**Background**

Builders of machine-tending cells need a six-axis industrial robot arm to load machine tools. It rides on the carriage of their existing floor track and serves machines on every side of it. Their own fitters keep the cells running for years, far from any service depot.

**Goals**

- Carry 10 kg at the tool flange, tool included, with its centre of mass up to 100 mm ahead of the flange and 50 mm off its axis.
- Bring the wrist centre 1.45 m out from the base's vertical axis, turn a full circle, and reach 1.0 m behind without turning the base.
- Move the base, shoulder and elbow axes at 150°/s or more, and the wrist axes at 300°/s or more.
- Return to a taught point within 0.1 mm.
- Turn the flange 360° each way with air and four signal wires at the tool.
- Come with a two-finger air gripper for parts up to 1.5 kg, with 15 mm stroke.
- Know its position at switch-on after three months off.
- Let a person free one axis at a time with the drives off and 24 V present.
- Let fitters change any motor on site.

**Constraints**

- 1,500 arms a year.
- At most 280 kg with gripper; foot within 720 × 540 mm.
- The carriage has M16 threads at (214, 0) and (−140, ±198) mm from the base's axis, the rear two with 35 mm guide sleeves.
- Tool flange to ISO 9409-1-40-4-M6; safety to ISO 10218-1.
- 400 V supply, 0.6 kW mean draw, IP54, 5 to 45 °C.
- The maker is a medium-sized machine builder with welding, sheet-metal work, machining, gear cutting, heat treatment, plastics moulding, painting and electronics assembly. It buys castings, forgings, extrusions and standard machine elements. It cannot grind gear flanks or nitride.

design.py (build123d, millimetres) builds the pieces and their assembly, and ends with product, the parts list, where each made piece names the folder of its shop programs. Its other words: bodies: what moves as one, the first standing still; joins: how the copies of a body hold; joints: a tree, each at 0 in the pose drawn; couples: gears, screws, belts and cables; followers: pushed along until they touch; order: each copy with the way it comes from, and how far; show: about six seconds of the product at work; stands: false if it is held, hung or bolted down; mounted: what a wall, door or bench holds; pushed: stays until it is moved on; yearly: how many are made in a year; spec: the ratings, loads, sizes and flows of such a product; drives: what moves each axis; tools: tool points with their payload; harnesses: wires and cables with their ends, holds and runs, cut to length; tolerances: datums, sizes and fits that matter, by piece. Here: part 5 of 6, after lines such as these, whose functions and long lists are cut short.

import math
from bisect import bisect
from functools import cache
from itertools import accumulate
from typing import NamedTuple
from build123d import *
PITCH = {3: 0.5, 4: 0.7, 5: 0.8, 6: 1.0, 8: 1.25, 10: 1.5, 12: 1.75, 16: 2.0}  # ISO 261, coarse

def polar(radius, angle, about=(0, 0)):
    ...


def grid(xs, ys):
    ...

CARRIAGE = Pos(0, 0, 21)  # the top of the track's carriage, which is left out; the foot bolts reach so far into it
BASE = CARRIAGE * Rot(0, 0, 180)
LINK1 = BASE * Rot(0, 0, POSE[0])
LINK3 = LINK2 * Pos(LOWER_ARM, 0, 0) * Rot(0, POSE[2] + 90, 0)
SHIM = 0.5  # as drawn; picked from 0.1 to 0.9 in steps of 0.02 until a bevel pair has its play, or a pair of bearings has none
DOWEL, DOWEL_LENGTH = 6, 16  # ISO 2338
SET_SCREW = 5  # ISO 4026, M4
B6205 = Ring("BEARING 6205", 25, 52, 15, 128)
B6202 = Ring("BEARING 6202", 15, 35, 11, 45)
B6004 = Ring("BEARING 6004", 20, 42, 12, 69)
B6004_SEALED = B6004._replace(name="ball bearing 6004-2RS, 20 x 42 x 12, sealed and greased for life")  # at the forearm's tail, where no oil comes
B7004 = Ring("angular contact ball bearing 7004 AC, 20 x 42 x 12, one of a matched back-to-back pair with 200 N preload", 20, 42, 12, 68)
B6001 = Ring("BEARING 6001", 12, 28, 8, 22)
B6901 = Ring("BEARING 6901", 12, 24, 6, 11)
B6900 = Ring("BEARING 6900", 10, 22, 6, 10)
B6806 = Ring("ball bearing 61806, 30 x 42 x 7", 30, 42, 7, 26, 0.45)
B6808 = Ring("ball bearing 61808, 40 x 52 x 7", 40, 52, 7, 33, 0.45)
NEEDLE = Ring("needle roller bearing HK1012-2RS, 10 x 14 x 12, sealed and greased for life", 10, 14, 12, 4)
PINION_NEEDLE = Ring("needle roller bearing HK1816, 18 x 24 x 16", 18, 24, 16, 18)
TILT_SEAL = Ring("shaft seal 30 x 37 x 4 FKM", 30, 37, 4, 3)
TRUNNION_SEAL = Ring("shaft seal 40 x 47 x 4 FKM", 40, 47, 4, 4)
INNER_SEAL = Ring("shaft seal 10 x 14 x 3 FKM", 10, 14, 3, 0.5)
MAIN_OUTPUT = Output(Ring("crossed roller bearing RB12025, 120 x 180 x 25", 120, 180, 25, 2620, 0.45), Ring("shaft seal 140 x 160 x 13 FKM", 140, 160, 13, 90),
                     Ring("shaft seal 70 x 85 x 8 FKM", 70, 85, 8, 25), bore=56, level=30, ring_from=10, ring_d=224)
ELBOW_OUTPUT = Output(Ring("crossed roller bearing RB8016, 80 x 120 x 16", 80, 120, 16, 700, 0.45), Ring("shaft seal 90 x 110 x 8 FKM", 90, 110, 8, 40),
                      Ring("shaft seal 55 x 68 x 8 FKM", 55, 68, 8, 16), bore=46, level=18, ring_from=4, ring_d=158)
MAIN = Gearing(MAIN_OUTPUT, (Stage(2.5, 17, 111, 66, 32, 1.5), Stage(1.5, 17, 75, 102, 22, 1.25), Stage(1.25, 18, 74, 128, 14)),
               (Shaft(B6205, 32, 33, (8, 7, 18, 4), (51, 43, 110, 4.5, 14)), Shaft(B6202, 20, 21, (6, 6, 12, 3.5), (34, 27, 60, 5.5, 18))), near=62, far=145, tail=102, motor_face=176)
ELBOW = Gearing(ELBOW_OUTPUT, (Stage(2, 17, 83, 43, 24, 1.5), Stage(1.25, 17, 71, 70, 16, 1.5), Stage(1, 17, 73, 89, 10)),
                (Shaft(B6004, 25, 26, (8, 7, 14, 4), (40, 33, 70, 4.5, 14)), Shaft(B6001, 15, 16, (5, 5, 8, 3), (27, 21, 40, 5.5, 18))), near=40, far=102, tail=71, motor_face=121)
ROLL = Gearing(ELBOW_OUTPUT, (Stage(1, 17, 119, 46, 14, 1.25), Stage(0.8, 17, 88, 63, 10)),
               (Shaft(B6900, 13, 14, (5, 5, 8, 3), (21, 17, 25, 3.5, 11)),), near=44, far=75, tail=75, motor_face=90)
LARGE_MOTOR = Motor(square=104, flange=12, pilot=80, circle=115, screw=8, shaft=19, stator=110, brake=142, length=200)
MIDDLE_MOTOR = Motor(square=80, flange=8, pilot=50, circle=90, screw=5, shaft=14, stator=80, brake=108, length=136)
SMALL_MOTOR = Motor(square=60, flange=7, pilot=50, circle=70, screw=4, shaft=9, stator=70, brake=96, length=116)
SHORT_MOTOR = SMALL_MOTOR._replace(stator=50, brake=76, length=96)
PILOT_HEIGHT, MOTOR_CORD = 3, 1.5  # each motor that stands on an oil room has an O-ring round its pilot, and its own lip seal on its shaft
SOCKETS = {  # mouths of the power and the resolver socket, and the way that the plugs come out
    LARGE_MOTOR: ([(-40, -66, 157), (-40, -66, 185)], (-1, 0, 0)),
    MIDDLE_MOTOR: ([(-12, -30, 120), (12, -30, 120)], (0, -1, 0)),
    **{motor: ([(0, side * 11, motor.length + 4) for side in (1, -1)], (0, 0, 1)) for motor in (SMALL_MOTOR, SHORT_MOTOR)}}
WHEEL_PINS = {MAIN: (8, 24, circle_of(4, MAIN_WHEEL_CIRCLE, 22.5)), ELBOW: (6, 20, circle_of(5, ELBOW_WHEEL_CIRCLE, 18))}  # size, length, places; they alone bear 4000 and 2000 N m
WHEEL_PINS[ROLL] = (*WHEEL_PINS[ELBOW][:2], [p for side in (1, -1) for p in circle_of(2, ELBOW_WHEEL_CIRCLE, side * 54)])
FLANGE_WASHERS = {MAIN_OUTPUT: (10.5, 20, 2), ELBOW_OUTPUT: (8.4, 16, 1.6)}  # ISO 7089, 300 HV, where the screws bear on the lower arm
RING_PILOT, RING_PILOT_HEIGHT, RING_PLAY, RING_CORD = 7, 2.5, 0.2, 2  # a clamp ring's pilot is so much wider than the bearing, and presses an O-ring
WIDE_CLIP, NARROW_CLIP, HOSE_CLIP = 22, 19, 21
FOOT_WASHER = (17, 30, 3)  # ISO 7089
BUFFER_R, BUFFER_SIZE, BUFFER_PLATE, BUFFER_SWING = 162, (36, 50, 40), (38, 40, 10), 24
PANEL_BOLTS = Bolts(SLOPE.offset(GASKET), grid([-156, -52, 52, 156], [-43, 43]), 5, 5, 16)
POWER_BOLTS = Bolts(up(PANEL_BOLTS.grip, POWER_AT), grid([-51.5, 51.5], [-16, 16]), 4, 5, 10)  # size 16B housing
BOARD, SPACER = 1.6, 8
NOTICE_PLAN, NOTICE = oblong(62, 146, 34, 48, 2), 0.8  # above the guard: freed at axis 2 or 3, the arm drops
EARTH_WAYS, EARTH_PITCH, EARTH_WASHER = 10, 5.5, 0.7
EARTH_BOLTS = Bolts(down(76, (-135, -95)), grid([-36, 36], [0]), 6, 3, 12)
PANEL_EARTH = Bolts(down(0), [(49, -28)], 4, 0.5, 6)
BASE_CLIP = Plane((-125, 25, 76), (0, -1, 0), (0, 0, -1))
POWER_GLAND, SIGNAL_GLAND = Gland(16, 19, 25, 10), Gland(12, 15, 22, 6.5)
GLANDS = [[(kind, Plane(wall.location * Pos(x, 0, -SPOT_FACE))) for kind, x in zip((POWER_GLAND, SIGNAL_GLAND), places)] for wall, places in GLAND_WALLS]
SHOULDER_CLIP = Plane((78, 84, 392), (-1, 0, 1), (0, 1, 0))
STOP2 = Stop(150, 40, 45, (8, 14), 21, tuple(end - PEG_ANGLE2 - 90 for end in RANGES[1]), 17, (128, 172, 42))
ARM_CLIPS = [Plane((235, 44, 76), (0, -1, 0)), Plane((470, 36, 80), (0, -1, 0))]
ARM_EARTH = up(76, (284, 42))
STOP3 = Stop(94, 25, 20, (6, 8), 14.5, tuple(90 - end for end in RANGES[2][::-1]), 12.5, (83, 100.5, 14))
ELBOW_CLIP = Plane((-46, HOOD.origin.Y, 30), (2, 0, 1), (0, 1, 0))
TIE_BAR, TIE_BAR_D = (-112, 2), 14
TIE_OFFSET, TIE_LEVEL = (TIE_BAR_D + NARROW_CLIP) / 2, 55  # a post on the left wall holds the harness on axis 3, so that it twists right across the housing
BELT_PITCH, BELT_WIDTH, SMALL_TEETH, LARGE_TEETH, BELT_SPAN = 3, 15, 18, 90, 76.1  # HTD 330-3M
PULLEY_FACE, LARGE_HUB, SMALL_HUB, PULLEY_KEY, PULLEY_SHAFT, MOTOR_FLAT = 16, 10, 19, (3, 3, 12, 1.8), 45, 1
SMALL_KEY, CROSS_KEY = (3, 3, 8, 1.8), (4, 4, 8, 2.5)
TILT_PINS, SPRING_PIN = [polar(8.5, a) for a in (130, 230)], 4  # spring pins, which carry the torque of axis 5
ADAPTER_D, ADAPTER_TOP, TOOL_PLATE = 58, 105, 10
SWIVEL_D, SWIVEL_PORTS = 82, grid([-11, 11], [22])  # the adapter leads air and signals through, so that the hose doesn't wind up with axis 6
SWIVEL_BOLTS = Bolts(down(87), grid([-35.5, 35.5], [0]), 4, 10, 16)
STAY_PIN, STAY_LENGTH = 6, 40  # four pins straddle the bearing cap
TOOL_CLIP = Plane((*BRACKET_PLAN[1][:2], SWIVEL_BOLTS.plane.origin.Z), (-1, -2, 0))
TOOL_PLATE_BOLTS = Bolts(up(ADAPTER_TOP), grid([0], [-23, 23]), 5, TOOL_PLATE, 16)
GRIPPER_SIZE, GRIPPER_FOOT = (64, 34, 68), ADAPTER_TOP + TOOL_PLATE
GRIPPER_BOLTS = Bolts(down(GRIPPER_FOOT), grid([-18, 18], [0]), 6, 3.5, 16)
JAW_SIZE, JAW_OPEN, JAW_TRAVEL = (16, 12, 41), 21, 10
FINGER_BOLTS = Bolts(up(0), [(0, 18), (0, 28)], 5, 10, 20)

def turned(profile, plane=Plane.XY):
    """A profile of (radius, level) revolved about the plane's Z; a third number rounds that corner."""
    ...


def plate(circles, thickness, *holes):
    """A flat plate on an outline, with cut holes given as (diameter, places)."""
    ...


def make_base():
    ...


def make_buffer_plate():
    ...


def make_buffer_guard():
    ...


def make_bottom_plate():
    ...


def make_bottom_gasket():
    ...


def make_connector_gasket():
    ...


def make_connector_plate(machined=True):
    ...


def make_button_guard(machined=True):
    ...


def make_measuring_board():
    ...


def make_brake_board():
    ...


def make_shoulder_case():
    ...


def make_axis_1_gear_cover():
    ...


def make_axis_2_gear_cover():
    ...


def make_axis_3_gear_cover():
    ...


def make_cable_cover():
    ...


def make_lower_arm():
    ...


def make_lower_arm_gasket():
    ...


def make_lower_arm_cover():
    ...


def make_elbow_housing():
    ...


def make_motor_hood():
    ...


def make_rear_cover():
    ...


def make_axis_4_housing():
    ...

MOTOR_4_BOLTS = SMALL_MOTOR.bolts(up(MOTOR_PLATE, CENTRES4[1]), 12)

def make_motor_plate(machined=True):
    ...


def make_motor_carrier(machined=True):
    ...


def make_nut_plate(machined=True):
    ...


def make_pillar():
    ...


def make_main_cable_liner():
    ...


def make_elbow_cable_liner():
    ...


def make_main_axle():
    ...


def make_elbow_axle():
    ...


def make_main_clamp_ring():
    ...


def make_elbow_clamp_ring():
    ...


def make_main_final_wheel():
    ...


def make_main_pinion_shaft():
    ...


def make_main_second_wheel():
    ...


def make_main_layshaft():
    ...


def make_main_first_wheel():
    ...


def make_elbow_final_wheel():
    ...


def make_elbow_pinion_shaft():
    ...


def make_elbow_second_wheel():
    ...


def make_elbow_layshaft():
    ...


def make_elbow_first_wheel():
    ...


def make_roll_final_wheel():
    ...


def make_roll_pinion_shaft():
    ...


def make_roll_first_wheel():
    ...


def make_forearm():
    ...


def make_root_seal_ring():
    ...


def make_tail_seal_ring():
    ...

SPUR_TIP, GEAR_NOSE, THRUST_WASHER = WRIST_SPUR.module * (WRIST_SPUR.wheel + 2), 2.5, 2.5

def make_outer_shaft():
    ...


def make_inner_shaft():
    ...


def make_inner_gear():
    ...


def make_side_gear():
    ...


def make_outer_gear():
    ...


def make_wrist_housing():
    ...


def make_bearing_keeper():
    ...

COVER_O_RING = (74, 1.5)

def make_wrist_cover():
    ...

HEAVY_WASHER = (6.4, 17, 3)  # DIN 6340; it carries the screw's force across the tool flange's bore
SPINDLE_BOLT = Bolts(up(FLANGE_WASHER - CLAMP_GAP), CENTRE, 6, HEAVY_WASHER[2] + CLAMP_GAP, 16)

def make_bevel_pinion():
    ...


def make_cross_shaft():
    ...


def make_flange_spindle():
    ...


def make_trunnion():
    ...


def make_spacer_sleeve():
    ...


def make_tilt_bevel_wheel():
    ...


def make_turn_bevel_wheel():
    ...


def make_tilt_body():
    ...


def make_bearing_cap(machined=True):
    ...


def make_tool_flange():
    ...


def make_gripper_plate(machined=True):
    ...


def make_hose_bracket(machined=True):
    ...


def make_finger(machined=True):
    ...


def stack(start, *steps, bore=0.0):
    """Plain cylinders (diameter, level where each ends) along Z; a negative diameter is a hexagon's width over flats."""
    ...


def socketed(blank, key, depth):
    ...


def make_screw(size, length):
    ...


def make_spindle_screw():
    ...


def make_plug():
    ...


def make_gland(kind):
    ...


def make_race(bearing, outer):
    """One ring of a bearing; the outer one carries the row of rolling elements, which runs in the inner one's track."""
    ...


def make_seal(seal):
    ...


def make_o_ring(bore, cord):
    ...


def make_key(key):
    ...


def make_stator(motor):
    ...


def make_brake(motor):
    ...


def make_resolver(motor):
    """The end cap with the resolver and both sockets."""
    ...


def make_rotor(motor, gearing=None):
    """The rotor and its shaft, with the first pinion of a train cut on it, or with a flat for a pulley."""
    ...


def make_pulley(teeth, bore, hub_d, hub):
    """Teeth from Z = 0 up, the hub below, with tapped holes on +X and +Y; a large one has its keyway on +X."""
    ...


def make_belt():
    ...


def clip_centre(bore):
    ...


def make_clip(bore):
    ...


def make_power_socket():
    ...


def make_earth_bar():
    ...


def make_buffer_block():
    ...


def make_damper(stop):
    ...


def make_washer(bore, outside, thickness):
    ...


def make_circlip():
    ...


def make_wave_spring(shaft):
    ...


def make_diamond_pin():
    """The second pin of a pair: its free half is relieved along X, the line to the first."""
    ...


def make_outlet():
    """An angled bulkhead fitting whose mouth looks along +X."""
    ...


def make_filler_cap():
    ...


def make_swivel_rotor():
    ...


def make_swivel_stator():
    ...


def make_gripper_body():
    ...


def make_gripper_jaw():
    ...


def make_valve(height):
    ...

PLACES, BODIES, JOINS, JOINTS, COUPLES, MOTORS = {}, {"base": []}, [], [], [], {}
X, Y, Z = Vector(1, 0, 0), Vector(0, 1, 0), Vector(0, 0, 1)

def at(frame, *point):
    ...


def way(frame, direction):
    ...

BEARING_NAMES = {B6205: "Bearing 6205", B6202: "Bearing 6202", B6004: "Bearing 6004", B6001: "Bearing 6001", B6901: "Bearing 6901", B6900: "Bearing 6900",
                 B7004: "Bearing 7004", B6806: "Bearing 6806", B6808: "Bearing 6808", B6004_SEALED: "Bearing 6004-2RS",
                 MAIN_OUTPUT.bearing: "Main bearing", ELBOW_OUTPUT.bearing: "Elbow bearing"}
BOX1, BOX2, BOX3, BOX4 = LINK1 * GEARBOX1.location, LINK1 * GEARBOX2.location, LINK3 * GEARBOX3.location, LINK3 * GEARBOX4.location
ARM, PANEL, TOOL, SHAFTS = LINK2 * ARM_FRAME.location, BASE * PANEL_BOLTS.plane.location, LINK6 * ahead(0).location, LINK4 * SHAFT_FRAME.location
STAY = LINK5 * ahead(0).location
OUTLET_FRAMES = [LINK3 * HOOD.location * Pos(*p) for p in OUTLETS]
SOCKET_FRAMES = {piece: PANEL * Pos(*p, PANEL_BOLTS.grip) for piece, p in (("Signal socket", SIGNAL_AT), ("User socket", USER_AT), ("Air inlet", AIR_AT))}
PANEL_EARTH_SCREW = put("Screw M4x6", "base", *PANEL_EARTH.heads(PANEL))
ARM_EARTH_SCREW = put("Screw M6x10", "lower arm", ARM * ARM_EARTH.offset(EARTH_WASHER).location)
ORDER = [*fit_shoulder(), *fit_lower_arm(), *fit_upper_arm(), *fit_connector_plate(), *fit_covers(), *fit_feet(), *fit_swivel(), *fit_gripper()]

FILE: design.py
# ---------------------------------------------------------------- wiring
#
# The mains fuses, the drives, the brake contactor and the two-channel stop circuit, which cuts both, stand in the controller's cabinet.
# Rail               source                     volts   amps        reaches
# motor phases       a drive for each axis      400     5 to 1.5    power socket > Arm harness > each motor
# PE                 cabinet                                        the socket's leading earth contact > earth bar, one terminal each > each motor, lower arm, connector plate
# RELEASE            brake contactor            24      2.5         power socket > brake board J1 > diodes > J2 > each brake, whose current dies against a 33 V suppressor
# +24V, brakes       cabinet or service supply  24      2.5         power socket > brake board J1 > fuse > MOSFET, on while its button and the enable button are held > J2
# +24V, measuring    cabinet                    24      0.3         signal socket > Link harness > measuring board J7 > fuse > 5 V, 3.3 V
# EXC, SIN, COS, PTC measuring board J1 to J6   2       0.02        two thin star quads to each resolver and thermistor; the screens, pins 9 and 10, are earthed by the board's screws
# standby            cell on the measuring board 3.6    0.0004      controller and exciter, which count motor turns while the cabinet is off
# tool               cabinet's I/O              24      0.2         user socket > Arm harness > user outlet > Tool harness > swivel > switches, valve

LINK_NETS = ["+24V", "GND", "TX+", "TX-", "RX+", "RX-", "PTC0", "PTC6", "SCREEN"]
BRAKE_SUPPLY_NETS = ["+24V", "RELEASE", "GND", "GND"]
TOOL_NETS = ["TOOL_24V", "VALVE", "TOOL_0V", "GRIPPED"]
BRAKE_AMPS, MOTOR_AMPS = [0.6, 0.6, 0.4, 0.3, 0.3, 0.3], [5, 5, 2.6, 1.5, 1.5, 1.5]
BRANCHES = [(120, 155, 84), (150, 185, 71), (130, 135, 67), (135, 115, 67), (115, 135, 71), (75, 110, 84)]  # free lengths at motor, resolver and measuring board
GLAND_WAYS = [[(85, (66, 100, 438), (45, 100, 442)), (115, (66, 100, 440))],  # free length and way from the shoulder's clip, for each motor's power and signals
              [(200, (92, 108, 424), (116, 105, 390), (114, 85, 325)), (240, (92, 112, 428), (118, 115, 395), (95, 90, 335))]]
SHEATH_END, GLAND_GRIP = 32, 8  # from a gland's face: inward to where the cores part, outward to its middle
QUADS, QUAD_D = [(1, 2, 7, 8, 9), (3, 4, 5, 6, 10)], 3  # the pins of each quad; so thin a cable bears 600 degrees of twist a metre
CORE_COLOURS = ["white", "brown", "green", "yellow", "grey", "pink", "blue", "red", "black"]  # DIN 47100, and the sleeved drain wire
TOOL_COLOURS = ["brown", "white", "blue", "black"]  # IEC 60947-5-2


def resolver_nets(n):
    return ["EXC", "GND", f"SIN{n}", "VMID", f"COS{n}", "VMID", f"PTC{n - 1}", f"PTC{n}", "SCREEN", "SCREEN"]


def wire_end(copy, by, frame, point, out, **more):
    return {"on": copy, "by": by, "at": at(frame, *point), "out": way(frame, out), **more}


def clipped(bore, number, frame):
    return {"by": f"Cable clip {bore}-{number}", "at": at(frame, *clip_centre(bore)), "along": way(frame, Y)}


def breakout(frame, point, along):
    return {"at": at(frame, *point), "along": way(frame, along)}


def cores(nets, colours, amps):
    return [[net, str(pin), str(pin), colour, amps] for pin, (net, colour) in enumerate(zip(nets, colours), 1)]


def arm_harness():
    insert = PANEL * POWER_BOLTS.plane.location
    contacts = {str(k): at(insert, *p, -14) for k, p in enumerate(grid(range(-21, 22, 6), (-6, 0, 6)), 1)}
    contacts["PE"] = at(insert, 33, 0, -14)
    bar = BASE * EARTH_BOLTS.plane.location
    ends = {"power": wire_end("Power socket-1", "ferrule", insert, (0, 0, -14), -Z, pins=contacts),  # crimp contacts
            "earth": wire_end("Earth bar-1", "ferrule", bar, (0, -6, 6), -Y, row=way(bar, X), pitch=EARTH_PITCH),
            "panel earth": wire_end(PANEL_EARTH_SCREW[0], "ring M4", PANEL_EARTH.heads(PANEL)[0], (0, 0, 0), Y),
            "arm earth": wire_end(ARM_EARTH_SCREW[0], "ring M6", ARM * ARM_EARTH.location, (0, 0, EARTH_WASHER), (-4, -1, 0)),
            "supply": {"board": "Brake board-1", "ref": "J1"}, "brakes": {"board": "Brake board-1", "ref": "J2"},
            "user": wire_end("User socket-1", "JST XH 4", SOCKET_FRAMES["User socket"], (0, 0, -10), -Z),
            "air": wire_end("Air inlet-1", "fitting", SOCKET_FRAMES["Air inlet"], (0, 0, -12), -Z),
            "user out": wire_end("User outlet-1", "JST XH 4", OUTLET_FRAMES[0], (0, 0, -20), -Z),
            "air out": wire_end("Air outlet-1", "fitting", OUTLET_FRAMES[1], (0, 0, -20), -Z)}
    holds = {"panel": breakout(BASE, (-285, -20, 40), X), "left": breakout(BASE, (-212, 20, 58), (3, -2, 0)), "right": breakout(BASE, (-212, -20, 58), (3, 2, 0)),
             "foot": breakout(BASE, (-160, 2, 62.5), X), "base": clipped(WIDE_CLIP, 2, BASE * BASE_CLIP.location), "shoulder": clipped(WIDE_CLIP, 1, LINK1 * SHOULDER_CLIP.location),
             "arm 1": clipped(NARROW_CLIP, 1, ARM * ARM_CLIPS[0].location), "arm 2": clipped(NARROW_CLIP, 2, ARM * ARM_CLIPS[1].location),
             "post": {"tie": "Elbow housing-1", **breakout(LINK3, (0, TIE_LEVEL, 0), Y)},
             "elbow": {"tie": "Elbow housing-1", **breakout(LINK3, (TIE_BAR[0] + TIE_OFFSET, TIE_LEVEL - 10, TIE_BAR[1]), -Y)}}
    runs = [["power", 95, "panel"], ["supply", 100, "panel"], ["brakes", 135, "panel"], ["panel", 135, "foot"], ["earth", 95, "foot"], ["panel earth", 130, "panel"],
            ["user", 170, "left"], ["air", 185, "left"], ["left", 57, "foot"], ["right", 59, "foot"], ["foot", 35, "base"],
            # Across the joints the wires lie loose and greased, without a cover, so that each twists by itself over the whole run.
            ["base", 560, at(BASE, -30, 0, 62), at(BASE, 0, 0, 150), at(BASE, 0, 0, 255), at(LINK1, 5, 55, 345), "shoulder"],
            ["shoulder", 595, at(LINK1, 130, 75, 475), at(BOX2, 0, 0, 110), at(BOX2, 0, 0, -15), at(ARM, 70, 5, 88), "arm 1"], {"via": ["arm 1", 238, "arm 2"], "cover": "braid"},
            ["arm 2", 525, at(ARM, 620, 5, 108), at(ARM, 685, 0, 105), at(BOX3, 0, 0, -5), at(BOX3, 0, 0, 80), "post"],
            ["post", 145, at(LINK3, -25, 86, 0), at(LINK3, -65, 84, 0), "elbow"],
            ["arm 1", 60, "arm earth"], ["elbow", 145, "user out"], ["elbow", 135, "air out"]]
    wires = [["PE", "power.PE", "earth.1", "2.5 mm2 600 V green-yellow"], ["PE", "earth.2", "panel earth.1", "1 mm2 600 V green-yellow"],
             ["PE", "earth.3", "arm earth.1", "0.75 mm2 flex 600 V green-yellow"],
             *([net, f"power.{22 + k}", f"supply.{1 + k}", f"0.75 mm2 600 V {colour}", 2.5] for k, (net, colour) in enumerate(zip(BRAKE_SUPPLY_NETS, ("red", "orange", "blue")))),
             *([net, f"user.{pin}", f"user out.{pin}", f"0.25 mm2 PTFE flex 600 V {colour}", 0.2] for pin, (net, colour) in enumerate(zip(TOOL_NETS, TOOL_COLOURS), 1))]
    cables = [{"kind": "PU hose 6x4", "d": 6, "from": "air", "to": "air out"}]
    for n, kind in enumerate((LARGE_MOTOR, LARGE_MOTOR, MIDDLE_MOTOR, SMALL_MOTOR, SMALL_MOTOR, SHORT_MOTOR), 1):
        (mouths, out), outside = SOCKETS[kind], kind == LARGE_MOTOR
        power, signal, (to_power, to_signal, to_board) = f"motor {n}", f"resolver {n}", BRANCHES[n - 1]
        for name, plug, mouth in zip((power, signal), ("M17 7", "M12 12") if outside else ("Mini-Fit 2x3", "Micro-Fit 2x5"), mouths):
            ends[name] = wire_end(MOTORS[n]["resolver"], plug, MOTORS[n]["frame"], mouth, out, keyed="by the branch's length", fitted_in_place=outside)
        ends[f"input {n}"] = {"board": "Measuring board-1", "ref": f"J{n}", "keyed": "by a numbered sleeve"}
        runs.append([f"input {n}", to_board, "left" if n < 4 else "right"])
        size, fine = f"{1 if outside else 0.5} mm2 flex 600 V", "0.34 mm2 PTFE flex 600 V"
        feeds = [*((f"{phase}{n}", f"power.{3 * n + k - 2}", size, colour, MOTOR_AMPS[n - 1]) for k, (phase, colour) in enumerate(zip("UVW", ("brown", "black", "grey")))),
                 ("PE", f"earth.{n + 3}", size, "green-yellow", 0),
                 (f"BRAKE{n}", f"brakes.{n}", fine, "red", BRAKE_AMPS[n - 1]), ("GND", f"brakes.{n + 6}", fine, "blue", BRAKE_AMPS[n - 1])]
        singles_end = f"sheath {n}" if outside else power
        wires += [[net, source, f"{singles_end}.{pin}", f"{wire} {colour}", amps] for pin, (net, source, wire, colour, amps) in enumerate(feeds, 1)]
        signals = cores(resolver_nets(n), [*CORE_COLOURS, CORE_COLOURS[-1]], 0.02)
        cables += [{"kind": "4x0.08 screened PTFE robot cable, twisted quad", "d": QUAD_D, "from": f"input {n}", "to": signal, "cores": [signals[pin - 1] for pin in pins]} for pins in QUADS]
        if outside:
            for name, (gland, plane) in zip((power, signal), GLANDS[n - 1]):
                holds[f"{name} gland"] = {"by": f"Cable gland M{gland.size}-{n}", **breakout(LINK1 * plane.location, (0, 0, GLAND_GRIP), Z)}
            ends[singles_end] = {"by": "strip", "body": "shoulder", **breakout(LINK1 * GLANDS[n - 1][0][1].location, (0, 0, -SHEATH_END), Z)}
            power_way, signal_way = ([length, *(at(LINK1, *p) for p in points)] for length, *points in GLAND_WAYS[n - 1])
            runs += [{"via": ["shoulder", *power_way, singles_end], "cover": "grey sleeve"}, [singles_end, SHEATH_END + GLAND_GRIP, f"{power} gland", to_power, power],
                     {"via": ["shoulder", *signal_way, f"{signal} gland", to_signal, signal], "cover": "shrink"}]
            cables.append({"kind": "6x1 robot cable 600 V", "from": singles_end, "to": power,
                           "cores": [[net, str(pin), str(pin), f"{colour} {wire.split()[0]} mm2", amps] for pin, (net, _, wire, colour, amps) in enumerate(feeds, 1)]})
        else:
            runs += [["elbow", to_power, power], ["elbow", to_signal, signal]]
    return {"name": "Arm", "after": "Connector gasket-1", "ends": ends, "holds": holds, "runs": runs, "wires": wires, "cables": cables}


def link_harness():
    ends = {"socket": wire_end("Signal socket-1", "lead", SOCKET_FRAMES["Signal socket"], (0, 0, -12), -Z), "board": {"board": "Measuring board-1", "ref": "J7"}}
    return {"name": "Link", "after": "Connector gasket-1", "ends": ends, "runs": [["socket", 135, "board"]],
            "cables": [{"kind": "8x0.14 screened cable, twisted pairs", "from": "socket", "to": "board", "cores": cores(LINK_NETS, CORE_COLOURS, 0.3)}]}


HOSE_LOOP = [at(CARRIAGE, *p) for p in ((-305, -830, 435), (-290, -875, 290), (-330, -930, 185), (-415, -1010, 110), (-520, -1085, 90), (-615, -1150, 115))]


def port(piece, by, point, out):
    return wire_end(f"{piece}-1", by, PLACES[piece][0], point, out)


def tool_harness():
    level = TOOL_CLIP.origin.Z + 11
    ends = {"user": port("User outlet", "M12 4", (22, 0, 13), X), "air": port("Air outlet", "fitting", (22, 0, 13), X),
            **{name: port("Swivel stator", by, (*polar(SWIVEL_D / 2, a), level), polar(1, a)) for name, by, a in (("union", "fitting", -2), ("rings", "lead", 8))}}
    holds = {"elbow": clipped(HOSE_CLIP, 2, LINK3 * ELBOW_CLIP.location), "wrist": clipped(HOSE_CLIP, 1, STAY * TOOL_CLIP.location)}
    runs = [["user", 150, "elbow"], ["air", 115, "elbow"], {"via": ["elbow", 930, *HOSE_LOOP, "wrist"], "cover": "conduit 15"}, ["wrist", 49, "union"], ["wrist", 52, "rings"]]
    return {"name": "Tool", "ends": ends, "holds": holds, "runs": runs,
            "cables": [{"kind": "4x0.25 robot cable", "from": "user", "to": "rings", "cores": cores(TOOL_NETS, TOOL_COLOURS, 0.2)}, {"kind": "PU hose 6x4", "d": 6, "from": "air", "to": "union"}]}


def jumper(name, start, length, end, **cable):
    return {"name": name, "ends": {"a": port(*start), "b": port(*end)}, "runs": [["a", length, "b"]], "cables": [{"from": "a", "to": "b", **cable}]}


SMALL_HOSE = {"kind": "PU hose 4x2.5", "d": 4}
HARNESSES = [
    arm_harness(), link_harness(), tool_harness(),
    jumper("Signals", ("Swivel rotor", "lead", (*SWIVEL_PORTS[0], ADAPTER_TOP), Z), 160, ("Sensor box", "M5 4", (0, 0, 30), Z),
           kind="4x0.14 cable", cores=cores(TOOL_NETS, TOOL_COLOURS, 0.2)),
    jumper("Coil", ("Sensor box", "lead", (0, -9, 14), -Y), 120, ("Gripper valve", "lead", (0, -9, 24), -Y), kind="2x0.25 cable", cores=cores(TOOL_NETS[1:3], TOOL_COLOURS[1:3], 0.05)),
    jumper("Air", ("Swivel rotor", "fitting", (*SWIVEL_PORTS[1], ADAPTER_TOP), Z), 69, ("Gripper valve", "fitting", (0, 9, 32), Y), **SMALL_HOSE),
    *(jumper(name, ("Gripper valve", "fitting", (0, 9 * side, 46), side * Y), 67, ("Gripper body", "fitting", (10, side * GRIPPER_SIZE[1] / 2, GRIPPER_FOOT + 46), side * Y), **SMALL_HOSE)
      for name, side in (("Open", 1), ("Close", -1)))]

# ---------------------------------------------------------------- assembly


def copies(piece, shape):
    return [place * shape for place in PLACES[piece]]


if __name__ == "__main__":
    assembly = Compound(children=[
        *copies("Base", make_base()),  # Base
        *copies("Shoulder case", make_shoulder_case()),  # Shoulder case
        *copies("Forearm", make_forearm()),  # Forearm
        *copies("Axis 1 gear cover", make_axis_1_gear_cover()),  # Axis 1 gear cover
        *copies("Axis 2 gear cover", make_axis_2_gear_cover()),  # Axis 2 gear cover
        *copies("Axis 3 gear cover", make_axis_3_gear_cover()),  # Axis 3 gear cover
        *copies("Cable cover", make_cable_cover()),  # Cable cover
        *copies("Lower arm", make_lower_arm()),  # Lower arm
        *copies("Elbow housing", make_elbow_housing()),  # Elbow housing
        *copies("Axis 4 housing", make_axis_4_housing()),  # Axis 4 housing
        *copies("Motor hood", make_motor_hood()),  # Motor hood
        *copies("Rear cover", make_rear_cover()),  # Rear cover
        *copies("Wrist housing", make_wrist_housing()),  # Wrist housing
        *copies("Lower arm cover", make_lower_arm_cover()),  # Lower arm cover
        *copies("Wrist cover", make_wrist_cover()),  # Wrist cover
        *copies("Tilt body", make_tilt_body()),  # Tilt body
        *copies("Bearing cap", make_bearing_cap()),  # Bearing cap
        *copies("Main clamp ring", make_main_clamp_ring()),  # Main clamp ring
        *copies("Elbow clamp ring", make_elbow_clamp_ring()),  # Elbow clamp ring
        *copies("Motor plate", make_motor_plate()),  # Motor plate
        *copies("Motor carrier", make_motor_carrier()),  # Motor carrier
        *copies("Pillar", make_pillar()),  # Pillar
        *copies("Finger", make_finger()),  # Finger
        *copies("Hose bracket", make_hose_bracket()),  # Hose bracket
        *copies("Connector plate", make_connector_plate()),  # Connector plate
        *copies("Button guard", make_button_guard()),  # Button guard
        *copies("Gripper plate", make_gripper_plate()),  # Gripper plate
        *copies("Buffer plate", make_buffer_plate()),  # Buffer plate
        *copies("Buffer guard", make_buffer_guard()),  # Buffer guard
        *copies("Nut plate", make_nut_plate()),  # Nut plate
        *copies("Bearing keeper", make_bearing_keeper()),  # Bearing keeper
        *copies("Bottom plate", make_bottom_plate()),  # Bottom plate
        *copies("Bottom gasket", make_bottom_gasket()),  # Bottom gasket
        *copies("Connector gasket", make_connector_gasket()),  # Connector gasket
        *copies("Lower arm gasket", make_lower_arm_gasket()),  # Lower arm gasket
        *copies("Main cable liner", make_main_cable_liner()),  # Main cable liner
        *copies("Elbow cable liner", make_elbow_cable_liner()),  # Elbow cable liner
        *copies("Outer shaft", make_outer_shaft()),  # Outer shaft
        *copies("Inner shaft", make_inner_shaft()),  # Inner shaft
        *copies("Main axle", make_main_axle()),  # Main axle
        *copies("Elbow axle", make_elbow_axle()),  # Elbow axle
        *copies("Trunnion", make_trunnion()),  # Trunnion
        *copies("Spacer sleeve", make_spacer_sleeve()),  # Spacer sleeve
        *copies("Root seal ring", make_root_seal_ring()),  # Root seal ring
        *copies("Tail seal ring", make_tail_seal_ring()),  # Tail seal ring
        *copies("Tool flange", make_tool_flange()),  # Tool flange
        *copies("Main final wheel", make_main_final_wheel()),  # Main final wheel
        *copies("Main pinion shaft", make_main_pinion_shaft()),  # Main pinion shaft
        *copies("Main second wheel", make_main_second_wheel()),  # Main second wheel
        *copies("Main layshaft", make_main_layshaft()),  # Main layshaft
        *copies("Main first wheel", make_main_first_wheel()),  # Main first wheel
        *copies("Elbow final wheel", make_elbow_final_wheel()),  # Elbow final wheel
        *copies("Elbow pinion shaft", make_elbow_pinion_shaft()),  # Elbow pinion shaft
        *copies("Elbow second wheel", make_elbow_second_wheel()),  # Elbow second wheel
        *copies("Elbow layshaft", make_elbow_layshaft()),  # Elbow layshaft
        *copies("Elbow first wheel", make_elbow_first_wheel()),  # Elbow first wheel
        *copies("Roll final wheel", make_roll_final_wheel()),  # Roll final wheel
        *copies("Roll pinion shaft", make_roll_pinion_shaft()),  # Roll pinion shaft
        *copies("Roll first wheel", make_roll_first_wheel()),  # Roll first wheel
        *copies("Inner gear", make_inner_gear()),  # Inner gear
        *copies("Outer gear", make_outer_gear()),  # Outer gear
        *copies("Side gear", make_side_gear()),  # Side gear
        *copies("Bevel pinion", make_bevel_pinion()),  # Bevel pinion
        *copies("Tilt bevel wheel", make_tilt_bevel_wheel()),  # Tilt bevel wheel
        *copies("Turn bevel wheel", make_turn_bevel_wheel()),  # Turn bevel wheel
        *copies("Cross shaft", make_cross_shaft()),  # Cross shaft
        *copies("Flange spindle", make_flange_spindle()),  # Flange spindle
        *copies("Measuring board", make_measuring_board()),  # Measuring board
        *copies("Brake board", make_brake_board()),  # Brake board

        *copies("Bearing 6205 outer ring", make_race(B6205, True)),  # Bearing 6205 outer ring
        *copies("Bearing 6205 inner ring", make_race(B6205, False)),  # Bearing 6205 inner ring
        *copies("Bearing 6202 outer ring", make_race(B6202, True)),  # Bearing 6202 outer ring
        *copies("Bearing 6202 inner ring", make_race(B6202, False)),  # Bearing 6202 inner ring
        *copies("Bearing 6004 outer ring", make_race(B6004, True)),  # Bearing 6004 outer ring
        *copies("Bearing 6004 inner ring", make_race(B6004, False)),  # Bearing 6004 inner ring
        *copies("Bearing 6004-2RS outer ring", make_race(B6004_SEALED, True)),  # Bearing 6004-2RS outer ring
        *copies("Bearing 6004-2RS inner ring", make_race(B6004_SEALED, False)),  # Bearing 6004-2RS inner ring
        *copies("Bearing 7004 outer ring", make_race(B7004, True)),  # Bearing 7004 outer ring
        *copies("Bearing 7004 inner ring", make_race(B7004, False)),  # Bearing 7004 inner ring
        *copies("Bearing 6001 outer ring", make_race(B6001, True)),  # Bearing 6001 outer ring
        *copies("Bearing 6001 inner ring", make_race(B6001, False)),  # Bearing 6001 inner ring
        *copies("Bearing 6901 outer ring", make_race(B6901, True)),  # Bearing 6901 outer ring
        *copies("Bearing 6901 inner ring", make_race(B6901, False)),  # Bearing 6901 inner ring
        *copies("Bearing 6900 outer ring", make_race(B6900, True)),  # Bearing 6900 outer ring
        *copies("Bearing 6900 inner ring", make_race(B6900, False)),  # Bearing 6900 inner ring
        *copies("Bearing 6806 outer ring", make_race(B6806, True)),  # Bearing 6806 outer ring
        *copies("Bearing 6806 inner ring", make_race(B6806, False)),  # Bearing 6806 inner ring
        *copies("Bearing 6808 outer ring", make_race(B6808, True)),  # Bearing 6808 outer ring
        *copies("Bearing 6808 inner ring", make_race(B6808, False)),  # Bearing 6808 inner ring
        *copies("Main bearing outer ring", make_race(MAIN_OUTPUT.bearing, True)),  # Main bearing outer ring
        *copies("Main bearing inner ring", make_race(MAIN_OUTPUT.bearing, False)),  # Main bearing inner ring
        *copies("Elbow bearing outer ring", make_race(ELBOW_OUTPUT.bearing, True)),  # Elbow bearing outer ring
        *copies("Elbow bearing inner ring", make_race(ELBOW_OUTPUT.bearing, False)),  # Elbow bearing inner ring
        *copies("Shaft seal 140", make_seal(MAIN_OUTPUT.seal)),  # Shaft seal 140
        *copies("Shaft seal 70", make_seal(MAIN_OUTPUT.tail_seal)),  # Shaft seal 70
        *copies("Shaft seal 90", make_seal(ELBOW_OUTPUT.seal)),  # Shaft seal 90
        *copies("Shaft seal 55", make_seal(ELBOW_OUTPUT.tail_seal)),  # Shaft seal 55
        *copies("Shaft seal 30", make_seal(TILT_SEAL)),  # Shaft seal 30
        *copies("Shaft seal 40", make_seal(TRUNNION_SEAL)),  # Shaft seal 40
        *copies("Shaft seal 10", make_seal(INNER_SEAL)),  # Shaft seal 10
        *copies("Wave spring 51", make_wave_spring(MAIN.shafts[0])),  # Wave spring 51
        *copies("Wave spring 34", make_wave_spring(MAIN.shafts[1])),  # Wave spring 34
        *copies("Wave spring 40", make_wave_spring(ELBOW.shafts[0])),  # Wave spring 40
        *copies("Wave spring 27", make_wave_spring(ELBOW.shafts[1])),  # Wave spring 27
        *copies("Wave spring 21", make_wave_spring(ROLL.shafts[0])),  # Wave spring 21
        *copies("Main motor stator", make_stator(LARGE_MOTOR)),  # Main motor stator
        *copies("Main motor rotor", make_rotor(LARGE_MOTOR, MAIN)),  # Main motor rotor
        *copies("Main motor brake", make_brake(LARGE_MOTOR)),  # Main motor brake
        *copies("Main motor resolver", make_resolver(LARGE_MOTOR)),  # Main motor resolver
        *copies("Elbow motor stator", make_stator(MIDDLE_MOTOR)),  # Elbow motor stator
        *copies("Elbow motor rotor", make_rotor(MIDDLE_MOTOR, ELBOW)),  # Elbow motor rotor
        *copies("Elbow motor brake", make_brake(MIDDLE_MOTOR)),  # Elbow motor brake
        *copies("Elbow motor resolver", make_resolver(MIDDLE_MOTOR)),  # Elbow motor resolver
        *copies("Roll motor stator", make_stator(SMALL_MOTOR)),  # Roll motor stator
        *copies("Roll motor rotor", make_rotor(SMALL_MOTOR, ROLL)),  # Roll motor rotor
        *copies("Roll motor brake", make_brake(SMALL_MOTOR)),  # Roll motor brake
        *copies("Roll motor resolver", make_resolver(SMALL_MOTOR)),  # Roll motor resolver
        *copies("Wrist motor stator", make_stator(SMALL_MOTOR)),  # Wrist motor stator
        *copies("Wrist motor rotor", make_rotor(SMALL_MOTOR)),  # Wrist motor rotor
        *copies("Wrist motor brake", make_brake(SMALL_MOTOR)),  # Wrist motor brake
        *copies("Wrist motor resolver", make_resolver(SMALL_MOTOR)),  # Wrist motor resolver
        *copies("Flange motor stator", make_stator(SHORT_MOTOR)),  # Flange motor stator
        *copies("Flange motor rotor", make_rotor(SHORT_MOTOR)),  # Flange motor rotor
        *copies("Flange motor brake", make_brake(SHORT_MOTOR)),  # Flange motor brake
        *copies("Flange motor resolver", make_resolver(SHORT_MOTOR)),  # Flange motor resolver
        *copies("Key 8x7x18", make_key(MAIN.shafts[0].key)),  # Key 8x7x18
        *copies("Key 6x6x12", make_key(MAIN.shafts[1].key)),  # Key 6x6x12
        *copies("Key 8x7x14", make_key(ELBOW.shafts[0].key)),  # Key 8x7x14
        *copies("Key 5x5x8", make_key(ELBOW.shafts[1].key)),  # Key 5x5x8
        *copies("Key 4x4x8", make_key(CROSS_KEY)),  # Key 4x4x8
        *copies("Key 3x3x8", make_key(SMALL_KEY)),  # Key 3x3x8
        *copies("Key 3x3x12", make_key(PULLEY_KEY)),  # Key 3x3x12
        *copies("O-ring 182x2", make_o_ring(MAIN_OUTPUT.bearing.outside + RING_CORD, RING_CORD)),  # O-ring 182x2
        *copies("O-ring 122x2", make_o_ring(ELBOW_OUTPUT.bearing.outside + RING_CORD, RING_CORD)),  # O-ring 122x2
        *copies("O-ring 80x1.5", make_o_ring(LARGE_MOTOR.pilot, MOTOR_CORD)),  # O-ring 80x1.5
        *copies("O-ring 74x1.5", make_o_ring(*COVER_O_RING)),  # O-ring 74x1.5
        *copies("O-ring 50x1.5", make_o_ring(SMALL_MOTOR.pilot, MOTOR_CORD)),  # O-ring 50x1.5
        *copies("Needle bearing", stack(0, (NEEDLE.outside, NEEDLE.width), bore=NEEDLE.bore + 0.03)),  # Needle bearing
        *copies("Pinion needle bearing", stack(0, (PINION_NEEDLE.outside, PINION_NEEDLE.width), bore=PINION_NEEDLE.bore + 0.03)),  # Pinion needle bearing
        *copies("Thrust washer", make_washer(10.2, 20, THRUST_WASHER)),  # Thrust washer
        *copies("Shim 12", make_washer(12.1, 15.5, SHIM)),  # Shim 12
        *copies("Shim 20", make_washer(20.1, 26, SHIM)),  # Shim 20
        *copies("Cheek shim 52", make_washer(TRUNNION_SEAL.outside, B6808.outside - 0.2, SHIM)),  # Cheek shim 52
        *copies("Cheek shim 42", make_washer(TILT_SEAL.outside, B6806.outside - 0.2, SHIM)),  # Cheek shim 42
        *copies("Circlip", make_circlip()),  # Circlip
        *copies("Outer pulley", make_pulley(LARGE_TEETH, B6004.bore + 0.02, 34, LARGE_HUB)),  # Outer pulley
        *copies("Inner pulley", make_pulley(LARGE_TEETH, B6900.bore + 0.02, 24, LARGE_HUB)),  # Inner pulley
        *copies("Motor pulley", make_pulley(SMALL_TEETH, SMALL_MOTOR.shaft + 0.02, 22, SMALL_HUB)),  # Motor pulley
        *copies("Timing belt", make_belt()),  # Timing belt
        *copies("Wrist oil plug", make_plug()),  # Wrist oil plug
        *copies("Vent plug", make_plug()),  # Vent plug
        *copies("Magnetic plug", make_plug()),  # Magnetic plug
        *copies("Oil plug", make_plug()),  # Oil plug
        *copies("Filler cap", make_filler_cap()),  # Filler cap
        *copies("Buffer block", make_buffer_block()),  # Buffer block
        *copies("Large damper", make_damper(STOP2)),  # Large damper
        *copies("Small damper", make_damper(STOP3)),  # Small damper
        *copies("Cable gland M16", make_gland(POWER_GLAND)),  # Cable gland M16
        *copies("Cable gland M12", make_gland(SIGNAL_GLAND)),  # Cable gland M12
        *copies("Cable clip 22", make_clip(WIDE_CLIP)),  # Cable clip 22
        *copies("Cable clip 19", make_clip(NARROW_CLIP)),  # Cable clip 19
        *copies("Cable clip 21", make_clip(HOSE_CLIP)),  # Cable clip 21
        *copies("Power socket", make_power_socket()),  # Power socket
        *copies("Signal socket", stack(-12, (20, 0), (-25, 4), (23, 24))),  # Signal socket
        *copies("User socket", stack(-10, (16, 0), (-19, 4), (12, 16))),  # User socket
        *copies("Air inlet", stack(-12, (16, 0), (-19, 5), (13, 18), bore=4)),  # Air inlet
        *copies("User outlet", make_outlet()),  # User outlet
        *copies("Air outlet", make_outlet()),  # Air outlet
        *copies("Button boot", stack(-2.5, (4, 0), (11.3, PANEL_BOLTS.grip), (14, PANEL_BOLTS.grip + 2), (8, PANEL_BOLTS.grip + 5))),  # Button boot
        *copies("Brake notice", plate(NOTICE_PLAN, NOTICE)),  # Brake notice
        *copies("Board spacer", turned([(1.5, -SPACER), (2.9, -SPACER), (2.9, 0), (1.5, 0), (1.5, 5), (0, 5), (0, -2), (1.5, -2)])),  # Board spacer
        *copies("Swivel rotor", make_swivel_rotor()),  # Swivel rotor
        *copies("Swivel stator", make_swivel_stator()),  # Swivel stator
        *copies("Stay pin", stack(0, (STAY_PIN + 0.012, STAY_LENGTH))),  # Stay pin
        *copies("Gripper body", make_gripper_body()),  # Gripper body
        *copies("Gripper jaw", make_gripper_jaw()),  # Gripper jaw
        *copies("Gripper valve", make_valve(52)),  # Gripper valve
        *copies("Sensor box", make_valve(30)),  # Sensor box
        *copies("Dowel", stack(0, (DOWEL, DOWEL_LENGTH))),  # Dowel
        *copies("Diamond pin", make_diamond_pin()),  # Diamond pin
        *copies("Earth lock washer", stack(0, (11, EARTH_WASHER), bore=6.4)),  # Earth lock washer
        *copies("Panel lock washer", make_washer(4.3, 8, PANEL_EARTH.grip)),  # Panel lock washer
        *copies("Earth bar", make_earth_bar()),  # Earth bar
        *copies("Spindle screw, thread lock", make_spindle_screw()),  # Spindle screw, thread lock
        *copies("Set screw, thread lock", socketed(stack(-SET_SCREW, (4, 0)), 2, 2)),  # Set screw, thread lock
        *copies("Main motor screw, thread sealant", make_screw(LARGE_MOTOR.screw, 25)),  # Main motor screw, thread sealant
        *copies("Motor screw, thread sealant", make_screw(MOTOR_4_BOLTS.size, MOTOR_4_BOLTS.length)),  # Motor screw, thread sealant
        *copies("Spring pin", stack(0, (SPRING_PIN, DOWEL_LENGTH), bore=2.4)),  # Spring pin
        *copies("Spring pin 8x24", make_washer(5, *WHEEL_PINS[MAIN][:2])),  # Spring pin 8x24
        *copies("Spring pin 6x20", make_washer(3.6, *WHEEL_PINS[ELBOW][:2])),  # Spring pin 6x20
        *copies("Washer M8", make_washer(*FLANGE_WASHERS[ELBOW_OUTPUT])),  # Washer M8
        *copies("Washer M10", make_washer(*FLANGE_WASHERS[MAIN_OUTPUT])),  # Washer M10
        *copies("Washer M16", make_washer(*FOOT_WASHER)),  # Washer M16
        *copies("Flange washer", stack(0, HEAVY_WASHER[1:], bore=HEAVY_WASHER[0])),  # Flange washer
        *copies("Screw M3x6", make_screw(3, 6)),  # Screw M3x6
        *copies("Screw M3x10", make_screw(3, 10)),  # Screw M3x10
        *copies("Screw M3x30", make_screw(3, 30)),  # Screw M3x30
        *copies("Screw M4x6", make_screw(4, 6)),  # Screw M4x6
        *copies("Screw M4x10", make_screw(4, 10)),  # Screw M4x10
        *copies("Screw M4x12", make_screw(4, 12)),  # Screw M4x12
        *copies("Screw M4x16", make_screw(4, 16)),  # Screw M4x16
        *copies("Screw M5x12", make_screw(5, 12)),  # Screw M5x12
        *copies("Screw M5x16", make_screw(5, 16)),  # Screw M5x16
        *copies("Screw M5x20", make_screw(5, 20)),  # Screw M5x20
        *copies("Screw M5x25", make_screw(5, 25)),  # Screw M5x25
        *copies("Screw M5x30", make_screw(5, 30)),  # Screw M5x30
        *copies("Screw M5x80", make_screw(5, 80)),  # Screw M5x80
        *copies("Screw M6x10", make_screw(6, 10)),  # Screw M6x10
        *copies("Screw M6x12", make_screw(6, 12)),  # Screw M6x12
        *copies("Screw M6x16", make_screw(6, 16)),  # Screw M6x16
        *copies("Screw M6x20", make_screw(6, 20)),  # Screw M6x20
        *copies("Screw M6x25", make_screw(6, 25)),  # Screw M6x25
        *copies("Screw M6x30", make_screw(6, 30)),  # Screw M6x30
        *copies("Screw M6x35", make_screw(6, 35)),  # Screw M6x35
        *copies("Screw M8x25", make_screw(8, 25)),  # Screw M8x25
        *copies("Screw M8x35", make_screw(8, 35)),  # Screw M8x35
        *copies("Screw M10x35", make_screw(10, 35)),  # Screw M10x35
        *copies("Screw M16x70", make_screw(16, 70)),  # Screw M16x70
    ])

WHITE = "#e9ecea paint"
MADE = [
    ("ductile iron", WHITE, ["Base", "Shoulder case", "Forearm"]),
    ("aluminium A356", WHITE, ["Axis 1 gear cover", "Axis 2 gear cover", "Axis 3 gear cover", "Cable cover", "Lower arm", "Elbow housing", "Axis 4 housing", "Motor hood",
        "Rear cover", "Wrist housing"]),  # from the foundry in temper T6, 180 MPa yield or more
    ("ABS", "#e9ecea plastic", ["Lower arm cover"]),
    ("aluminium 6061-T6", WHITE, ["Wrist cover", "Tilt body", "Bearing cap", "Main clamp ring", "Elbow clamp ring"]),
    ("aluminium 6061-T6", "aluminium", ["Motor plate", "Motor carrier", "Pillar", "Finger", "Hose bracket"]),
    ("aluminium 6061-T6", "dark grey paint", ["Connector plate", "Button guard"]),
    ("aluminium 6061-T6", "black paint", ["Gripper plate"]),
    ("structural steel S355", "zinc steel", ["Buffer plate", "Nut plate"]),
    ("steel DC01", "steel", ["Bearing keeper"]),
    ("foam", "black rubber", ["Bottom gasket", "Connector gasket", "Lower arm gasket"]),  # closed-cell CR
    ("acetal (POM)", "black plastic", ["Main cable liner", "Elbow cable liner"]),
    ("galvanised steel DX51D", "zinc steel", ["Bottom plate", "Buffer guard"]),
    ("steel C45", "steel", ["Outer shaft", "Inner shaft", "Spacer sleeve"]),
    ("bearing steel 100Cr6", "steel", ["Root seal ring", "Tail seal ring"]),
    ("alloy steel 42CrMo4", "steel", ["Main axle", "Elbow axle", "Trunnion", "Tool flange", "Main final wheel", "Main second wheel", "Main first wheel",
        "Elbow final wheel", "Elbow second wheel", "Elbow first wheel", "Roll final wheel", "Roll first wheel"]),
    ("case-hardening steel 16MnCr5", "steel", ["Main pinion shaft", "Main layshaft", "Elbow pinion shaft", "Elbow layshaft", "Roll pinion shaft", "Inner gear",
        "Outer gear", "Side gear", "Bevel pinion", "Tilt bevel wheel", "Turn bevel wheel", "Cross shaft", "Flange spindle"]),
    ("FR4", "green plastic", ["Measuring board", "Brake board"]),
]


def bought(name, grams, finish="steel", *threads, **more):
    return {"bought": name, "grams": grams, "finish": finish, "threads": list(threads), **more}


def thread(d, start, end):
    return {"male": False, "d": d, "pitch": PITCH[d], "from": start, "to": end}


def hub_threads(outside, bore, length):
    return [thread(4, *((*polar(d / 2, a), -length / 2) for d in (outside, bore))) for a in (0, 90)]


def stud(d, length, pitch=0):
    return {"male": True, "d": d, "pitch": pitch or PITCH[d], "from": (0, 0, 0), "to": (0, 0, -length)}


GRIPPER = "pneumatic cylinder with two parallel gripper jaws, 25 mm bore, 20 mm stroke, 6 bar, long T-slot guides for 30 N m"
SWIVEL = "rotary feed-through with slip ring for ISO 9409-1-40, one air way and four circuits, 24 V 1 A"
SERVOS = {  # name; grams of stator, rotor, brake and resolver
    "Main": ("AC servo motor 400 V, 1.7 kW, 5.4 N m at 3000 rpm, 5000 rpm at most, with resolver, PTC, 24 V holding brake 8 N m, oil-tight shaft and pinion", (3700, 1500, 900, 500)),
    "Elbow": ("AC servo motor 400 V, 750 W, 2.4 N m at 3000 rpm, 5000 rpm at most, with resolver, PTC, 24 V holding brake 3.2 N m, oil-tight shaft and pinion", (1700, 650, 550, 200)),
    "Roll": ("AC servo motor 400 V, 400 W, 1.3 N m at 3000 rpm, 5000 rpm at most, with resolver, PTC, 24 V holding brake 1.5 N m, oil-tight shaft and pinion", (850, 300, 350, 100)),
    "Wrist": ("AC servo motor 400 V, 400 W, 1.3 N m at 3000 rpm, 5000 rpm at most, with resolver, PTC, 24 V holding brake 1.27 N m and long shaft with a flat", (850, 300, 350, 100)),
    "Flange": ("AC servo motor 400 V, 200 W, 0.64 N m at 3000 rpm, 5000 rpm at most, with resolver, PTC, 24 V holding brake 0.32 N m and long shaft with a flat", (560, 200, 250, 100))}
BOUGHT = {
    **{f"{kind} motor {part}": bought(name, grams, "steel" if part == "rotor" else WHITE if kind == "Main" else "black paint")
       for kind, (name, masses) in SERVOS.items() for part, grams in zip(("stator", "rotor", "brake", "resolver"), masses)},
    **{f"{name} {ring} ring": bought(kind.name, round(kind.grams * share)) for kind, name in BEARING_NAMES.items() for ring, share in (("outer", 0.6), ("inner", 0.4))},
    **{f"Shaft seal {kind.bore}": bought(kind.name, kind.grams, "black rubber", material="rubber FKM")
       for kind in (MAIN_OUTPUT.seal, MAIN_OUTPUT.tail_seal, ELBOW_OUTPUT.seal, ELBOW_OUTPUT.tail_seal, TILT_SEAL, TRUNNION_SEAL, INNER_SEAL)},
    **{f"Wave spring {outside}": bought(f"crest-to-crest wave spring {outside} x {bore}, free height {free}, {newtons} N at {fitted}", round(outside ** 2 / 300), material="spring steel")
       for gearing in (MAIN, ELBOW, ROLL) for outside, bore, newtons, fitted, free in (shaft.spring for shaft in gearing.shafts)},
    **{f"Spring pin {d}x{length}": bought(f"spring pin ISO 8752, {d} x {length}", round(d * d * length / 270), "blackened steel") for d, length, _ in WHEEL_PINS.values()},
    **{name: {"bought": f"ISO7089 {name.split()[1]}", "finish": "zinc steel"} for name in PLACES if name.startswith("Washer")},
    **{name: {"bought": f"hardened shim ring for a {name.split()[-1]} mm {seat}, from a set of 0.1 to 0.9 mm", "material": "spring steel", "finish": "steel"}
       for kind, seat in (("Shim", "shaft"), ("Cheek shim", "bore")) for name in PLACES if name.startswith(kind)},
    **{name: {"bought": f"parallel key DIN 6885 A {name.split()[1]}", "material": "steel C45", "finish": "steel"} for name in PLACES if name.startswith("Key")},
    **{name: {"bought": f"ORING {name.split()[1]}", "material": "rubber FKM", "finish": "black rubber"} for name in PLACES if name.startswith("O-ring")},
    **{name: {"bought": f"ISO4762 {name.split()[1]}", "finish": "zinc steel"} for name in PLACES if name.startswith("Screw")},
    "Needle bearing": bought(NEEDLE.name, NEEDLE.grams),
    "Pinion needle bearing": bought(PINION_NEEDLE.name, PINION_NEEDLE.grams),
    "Thrust washer": bought(f"sintered bronze thrust washer 10 x 20 x {THRUST_WASHER}", 4, "bronze", material="sintered bronze"),
    "Circlip": bought("circlip DIN 471, 20 x 1.2", 1.3, "blackened steel", material="spring steel", flexible=True),
    "Outer pulley": bought("timing pulley HTD 3M, 90 teeth, bore 20 with keyway", 250, "aluminium", *hub_threads(34, B6004.bore, LARGE_HUB)),
    "Inner pulley": bought("timing pulley HTD 3M, 90 teeth, bore 10 with keyway", 250, "aluminium", *hub_threads(24, B6900.bore, LARGE_HUB)),
    "Motor pulley": bought("timing pulley HTD 3M, 18 teeth, bore 9", 25, "aluminium", *hub_threads(22, SMALL_MOTOR.shaft, SMALL_HUB)),
    "Timing belt": bought("timing belt HTD 330-3M-15, 3 mm pitch", 14, "black rubber", material="rubber CR"),
    "Wrist oil plug": bought("screw plug DIN 908 M10x1 with seal", 6, WHITE, stud(10, 8, 1)),
    "Vent plug": bought("filler plug M10x1 with seal and vent valve", 6, "blackened steel", stud(10, 8, 1)),
    "Magnetic plug": bought("magnetic screw plug DIN 908 M10x1 with seal", 7, "blackened steel", stud(10, 8, 1)),
    "Oil plug": bought("screw plug DIN 908 M10x1 with seal", 6, "blackened steel", stud(10, 8, 1)),
    "Filler cap": bought("oil filler cap with breather, M16x1.5", 25, "black plastic", stud(16, 12, 1.5), material="PA6"),
    "Buffer block": bought("urethane bumper block {} x {} x {}, 95 Shore A".format(*BUFFER_SIZE), 85, "black rubber", material="TPU"),
    **{name: bought(f"urethane buffer {stop.d} x {stop.length}, 95 Shore A, on a steel disc with M{stop.stud[0]} stud", grams, "black rubber", stud(*stop.stud), material="TPU")
       for name, stop, grams in (("Large damper", STOP2, 90), ("Small damper", STOP3, 20))},
    **{f"Cable gland M{kind.size}": {"bought": f"GLAND M{kind.size}", "finish": "black plastic"} for kind in (POWER_GLAND, SIGNAL_GLAND)},
    "Cable clip 22": bought("lined cable clip DIN 3016, 22 mm", 16, "zinc steel"),
    "Cable clip 19": bought("lined cable clip DIN 3016, 19 mm", 14, "zinc steel"),
    "Cable clip 21": bought("lined conduit clip DIN 3016, 21 mm", 16, "blackened steel"),
    "Power socket": bought("heavy-duty bulkhead connector, size 16B, 40 poles and earth, 500 V 10 A", 260, "grey paint"),
    "Signal socket": bought("M23 panel socket, 12 poles, with its lead", 50, "chrome", stud(20, 12, 1.5)),
    "User socket": bought("M12 panel socket, 4 poles, with a header behind", 18, "chrome", stud(16, 10, 1.5)),
    "Air inlet": bought("push-in bulkhead fitting for 6 mm hose, M16x1.5", 25, "chrome", stud(16, 12, 1.5)),
    "User outlet": bought("angled M12 panel socket, 4 poles, with a header behind", 30, "black plastic", stud(16, 20, 1.5)),
    "Air outlet": bought("angled push-in bulkhead fitting for 6 mm hose", 30, "black plastic", stud(16, 20, 1.5)),
    "Button boot": bought("sealing boot with plunger for a tactile switch", 1, "black rubber", material="silicone"),
    "Brake notice": bought("engraved self-adhesive notice 84 x 14: prop or sling the arm before freeing axis 2 or 3", 1, "#f2c230 plastic", material="ABS"),
    "Board spacer": bought("spacer M3 x 8, male and female", 2, "brass", stud(3, -5), thread(3, (0, 0, -SPACER), (0, 0, -2))),
    "Swivel rotor": bought(SWIVEL, 260, "aluminium", *(thread(5, (x, y, ADAPTER_TOP), (x, y, ADAPTER_TOP - 8)) for x, y in TOOL_PLATE_BOLTS.points)),
    "Swivel stator": bought(SWIVEL, 120, "aluminium", *(thread(4, (x, y, TOOL_CLIP.origin.Z), (x, y, TOOL_CLIP.origin.Z + 9)) for x, y in SWIVEL_BOLTS.points)),
    "Stay pin": bought(f"hardened dowel pin ISO 8734, {STAY_PIN} m6 x {STAY_LENGTH}", 9),
    "Gripper body": bought(GRIPPER, 380, "black paint", *(thread(6, (x, y, GRIPPER_FOOT), (x, y, GRIPPER_FOOT + 15)) for x, y in GRIPPER_BOLTS.points)),
    "Gripper jaw": bought(GRIPPER, 105, "steel", *(thread(5, (x, -JAW_SIZE[1] / 2, z), (x, JAW_SIZE[1] / 2, z)) for x, z in FINGER_BOLTS.points)),
    "Gripper valve": bought("5/2 solenoid valve 24 V 1 W on its sub-base", 70, "aluminium"),
    "Sensor box": bought("magnetic switch for the jaws' position with junction box, 24 V", 30, "black plastic"),
    "Dowel": {"bought": f"ISO2338 {DOWEL}x{DOWEL_LENGTH}"},
    "Diamond pin": bought(f"diamond locating pin {DOWEL} x {DOWEL_LENGTH}, hardened", 3),
    "Earth lock washer": bought("serrated lock washer DIN 6798 A 6.4", 0.4, "zinc steel"),
    "Panel lock washer": bought("serrated lock washer DIN 6798 A 4.3", 0.2, "zinc steel"),
    "Earth bar": bought(f"earth terminal bar, tinned brass, {EARTH_WAYS} screw terminals for 0.5 to 2.5 mm2", 65, "brass", material="brass C360"),
    "Spindle screw, thread lock": bought(f"low head socket screw DIN 7984 M{SPINDLE_BOLT.size}x{SPINDLE_BOLT.length}, 010.9", 5, "zinc steel", stud(SPINDLE_BOLT.size, SPINDLE_BOLT.length)),
    "Set screw, thread lock": {"bought": f"ISO4026 M4x{SET_SCREW}"},
    "Main motor screw, thread sealant": {"bought": f"ISO4762 M{LARGE_MOTOR.screw}x25", "finish": "zinc steel"},
    "Screw M16x70": {"bought": "ISO4762 M16x70", "finish": "blackened steel"},
    "Motor screw, thread sealant": {"bought": f"ISO4762 M{MOTOR_4_BOLTS.size}x{MOTOR_4_BOLTS.length}", "finish": "zinc steel"},
    "Spring pin": bought(f"spring pin ISO 8752, {SPRING_PIN} x {DOWEL_LENGTH}", 1, "blackened steel"),
    "Flange washer": bought("heavy washer DIN 6340, {} x {} x {}, hardened and tempered to 350 HV".format(*HEAVY_WASHER), 5, "zinc steel"),
}


def bores(frame, *holes, size="H7", position=0.05):
    """holes: x, y, a level inside, diameter."""
    return [{"at": at(frame.location, *point), "d": d, "size": size, "position": position} for *point, d in holes]


def cover_bores(frame, gearing, centres, pins):
    """Pin holes, the near bearings' seats and the main bearing's."""
    return bores(frame, *((*p, DOWEL) for p in pins), *((*p, gearing.near - 4, shaft.bearing.outside) for p, shaft in zip(centres, gearing.shafts)),
                 (0, 0, gearing.output.top - 4, gearing.output.bearing.outside))


def case_bores(frame, gearing, centres, pins, kind):
    """Pin holes, the far bearings' seats, the motor's pilot and the tail seal's seat."""
    return [*bores(frame, *((*p, DOWEL) for p in pins), *((*p, gearing.far + 4, shaft.bearing.outside) for p, shaft in zip(centres, gearing.shafts)),
                   (*centres[-1], gearing.motor_face - PILOT_HEIGHT, kind.pilot), position=0.06),
            *bores(frame, (0, 0, gearing.tail + 4, gearing.output.tail_seal.outside), size="H8", position=0.1)]


def levelled(points, level):
    return [(*p, level) for p in points]


def shoulders(frame, *rings):
    """Faces of the chain that the cheeks' shims close: a radius on each, and its level."""
    return [{"at": at(frame.location, r, 0, level), "place": 0.05} for r, level in rings]
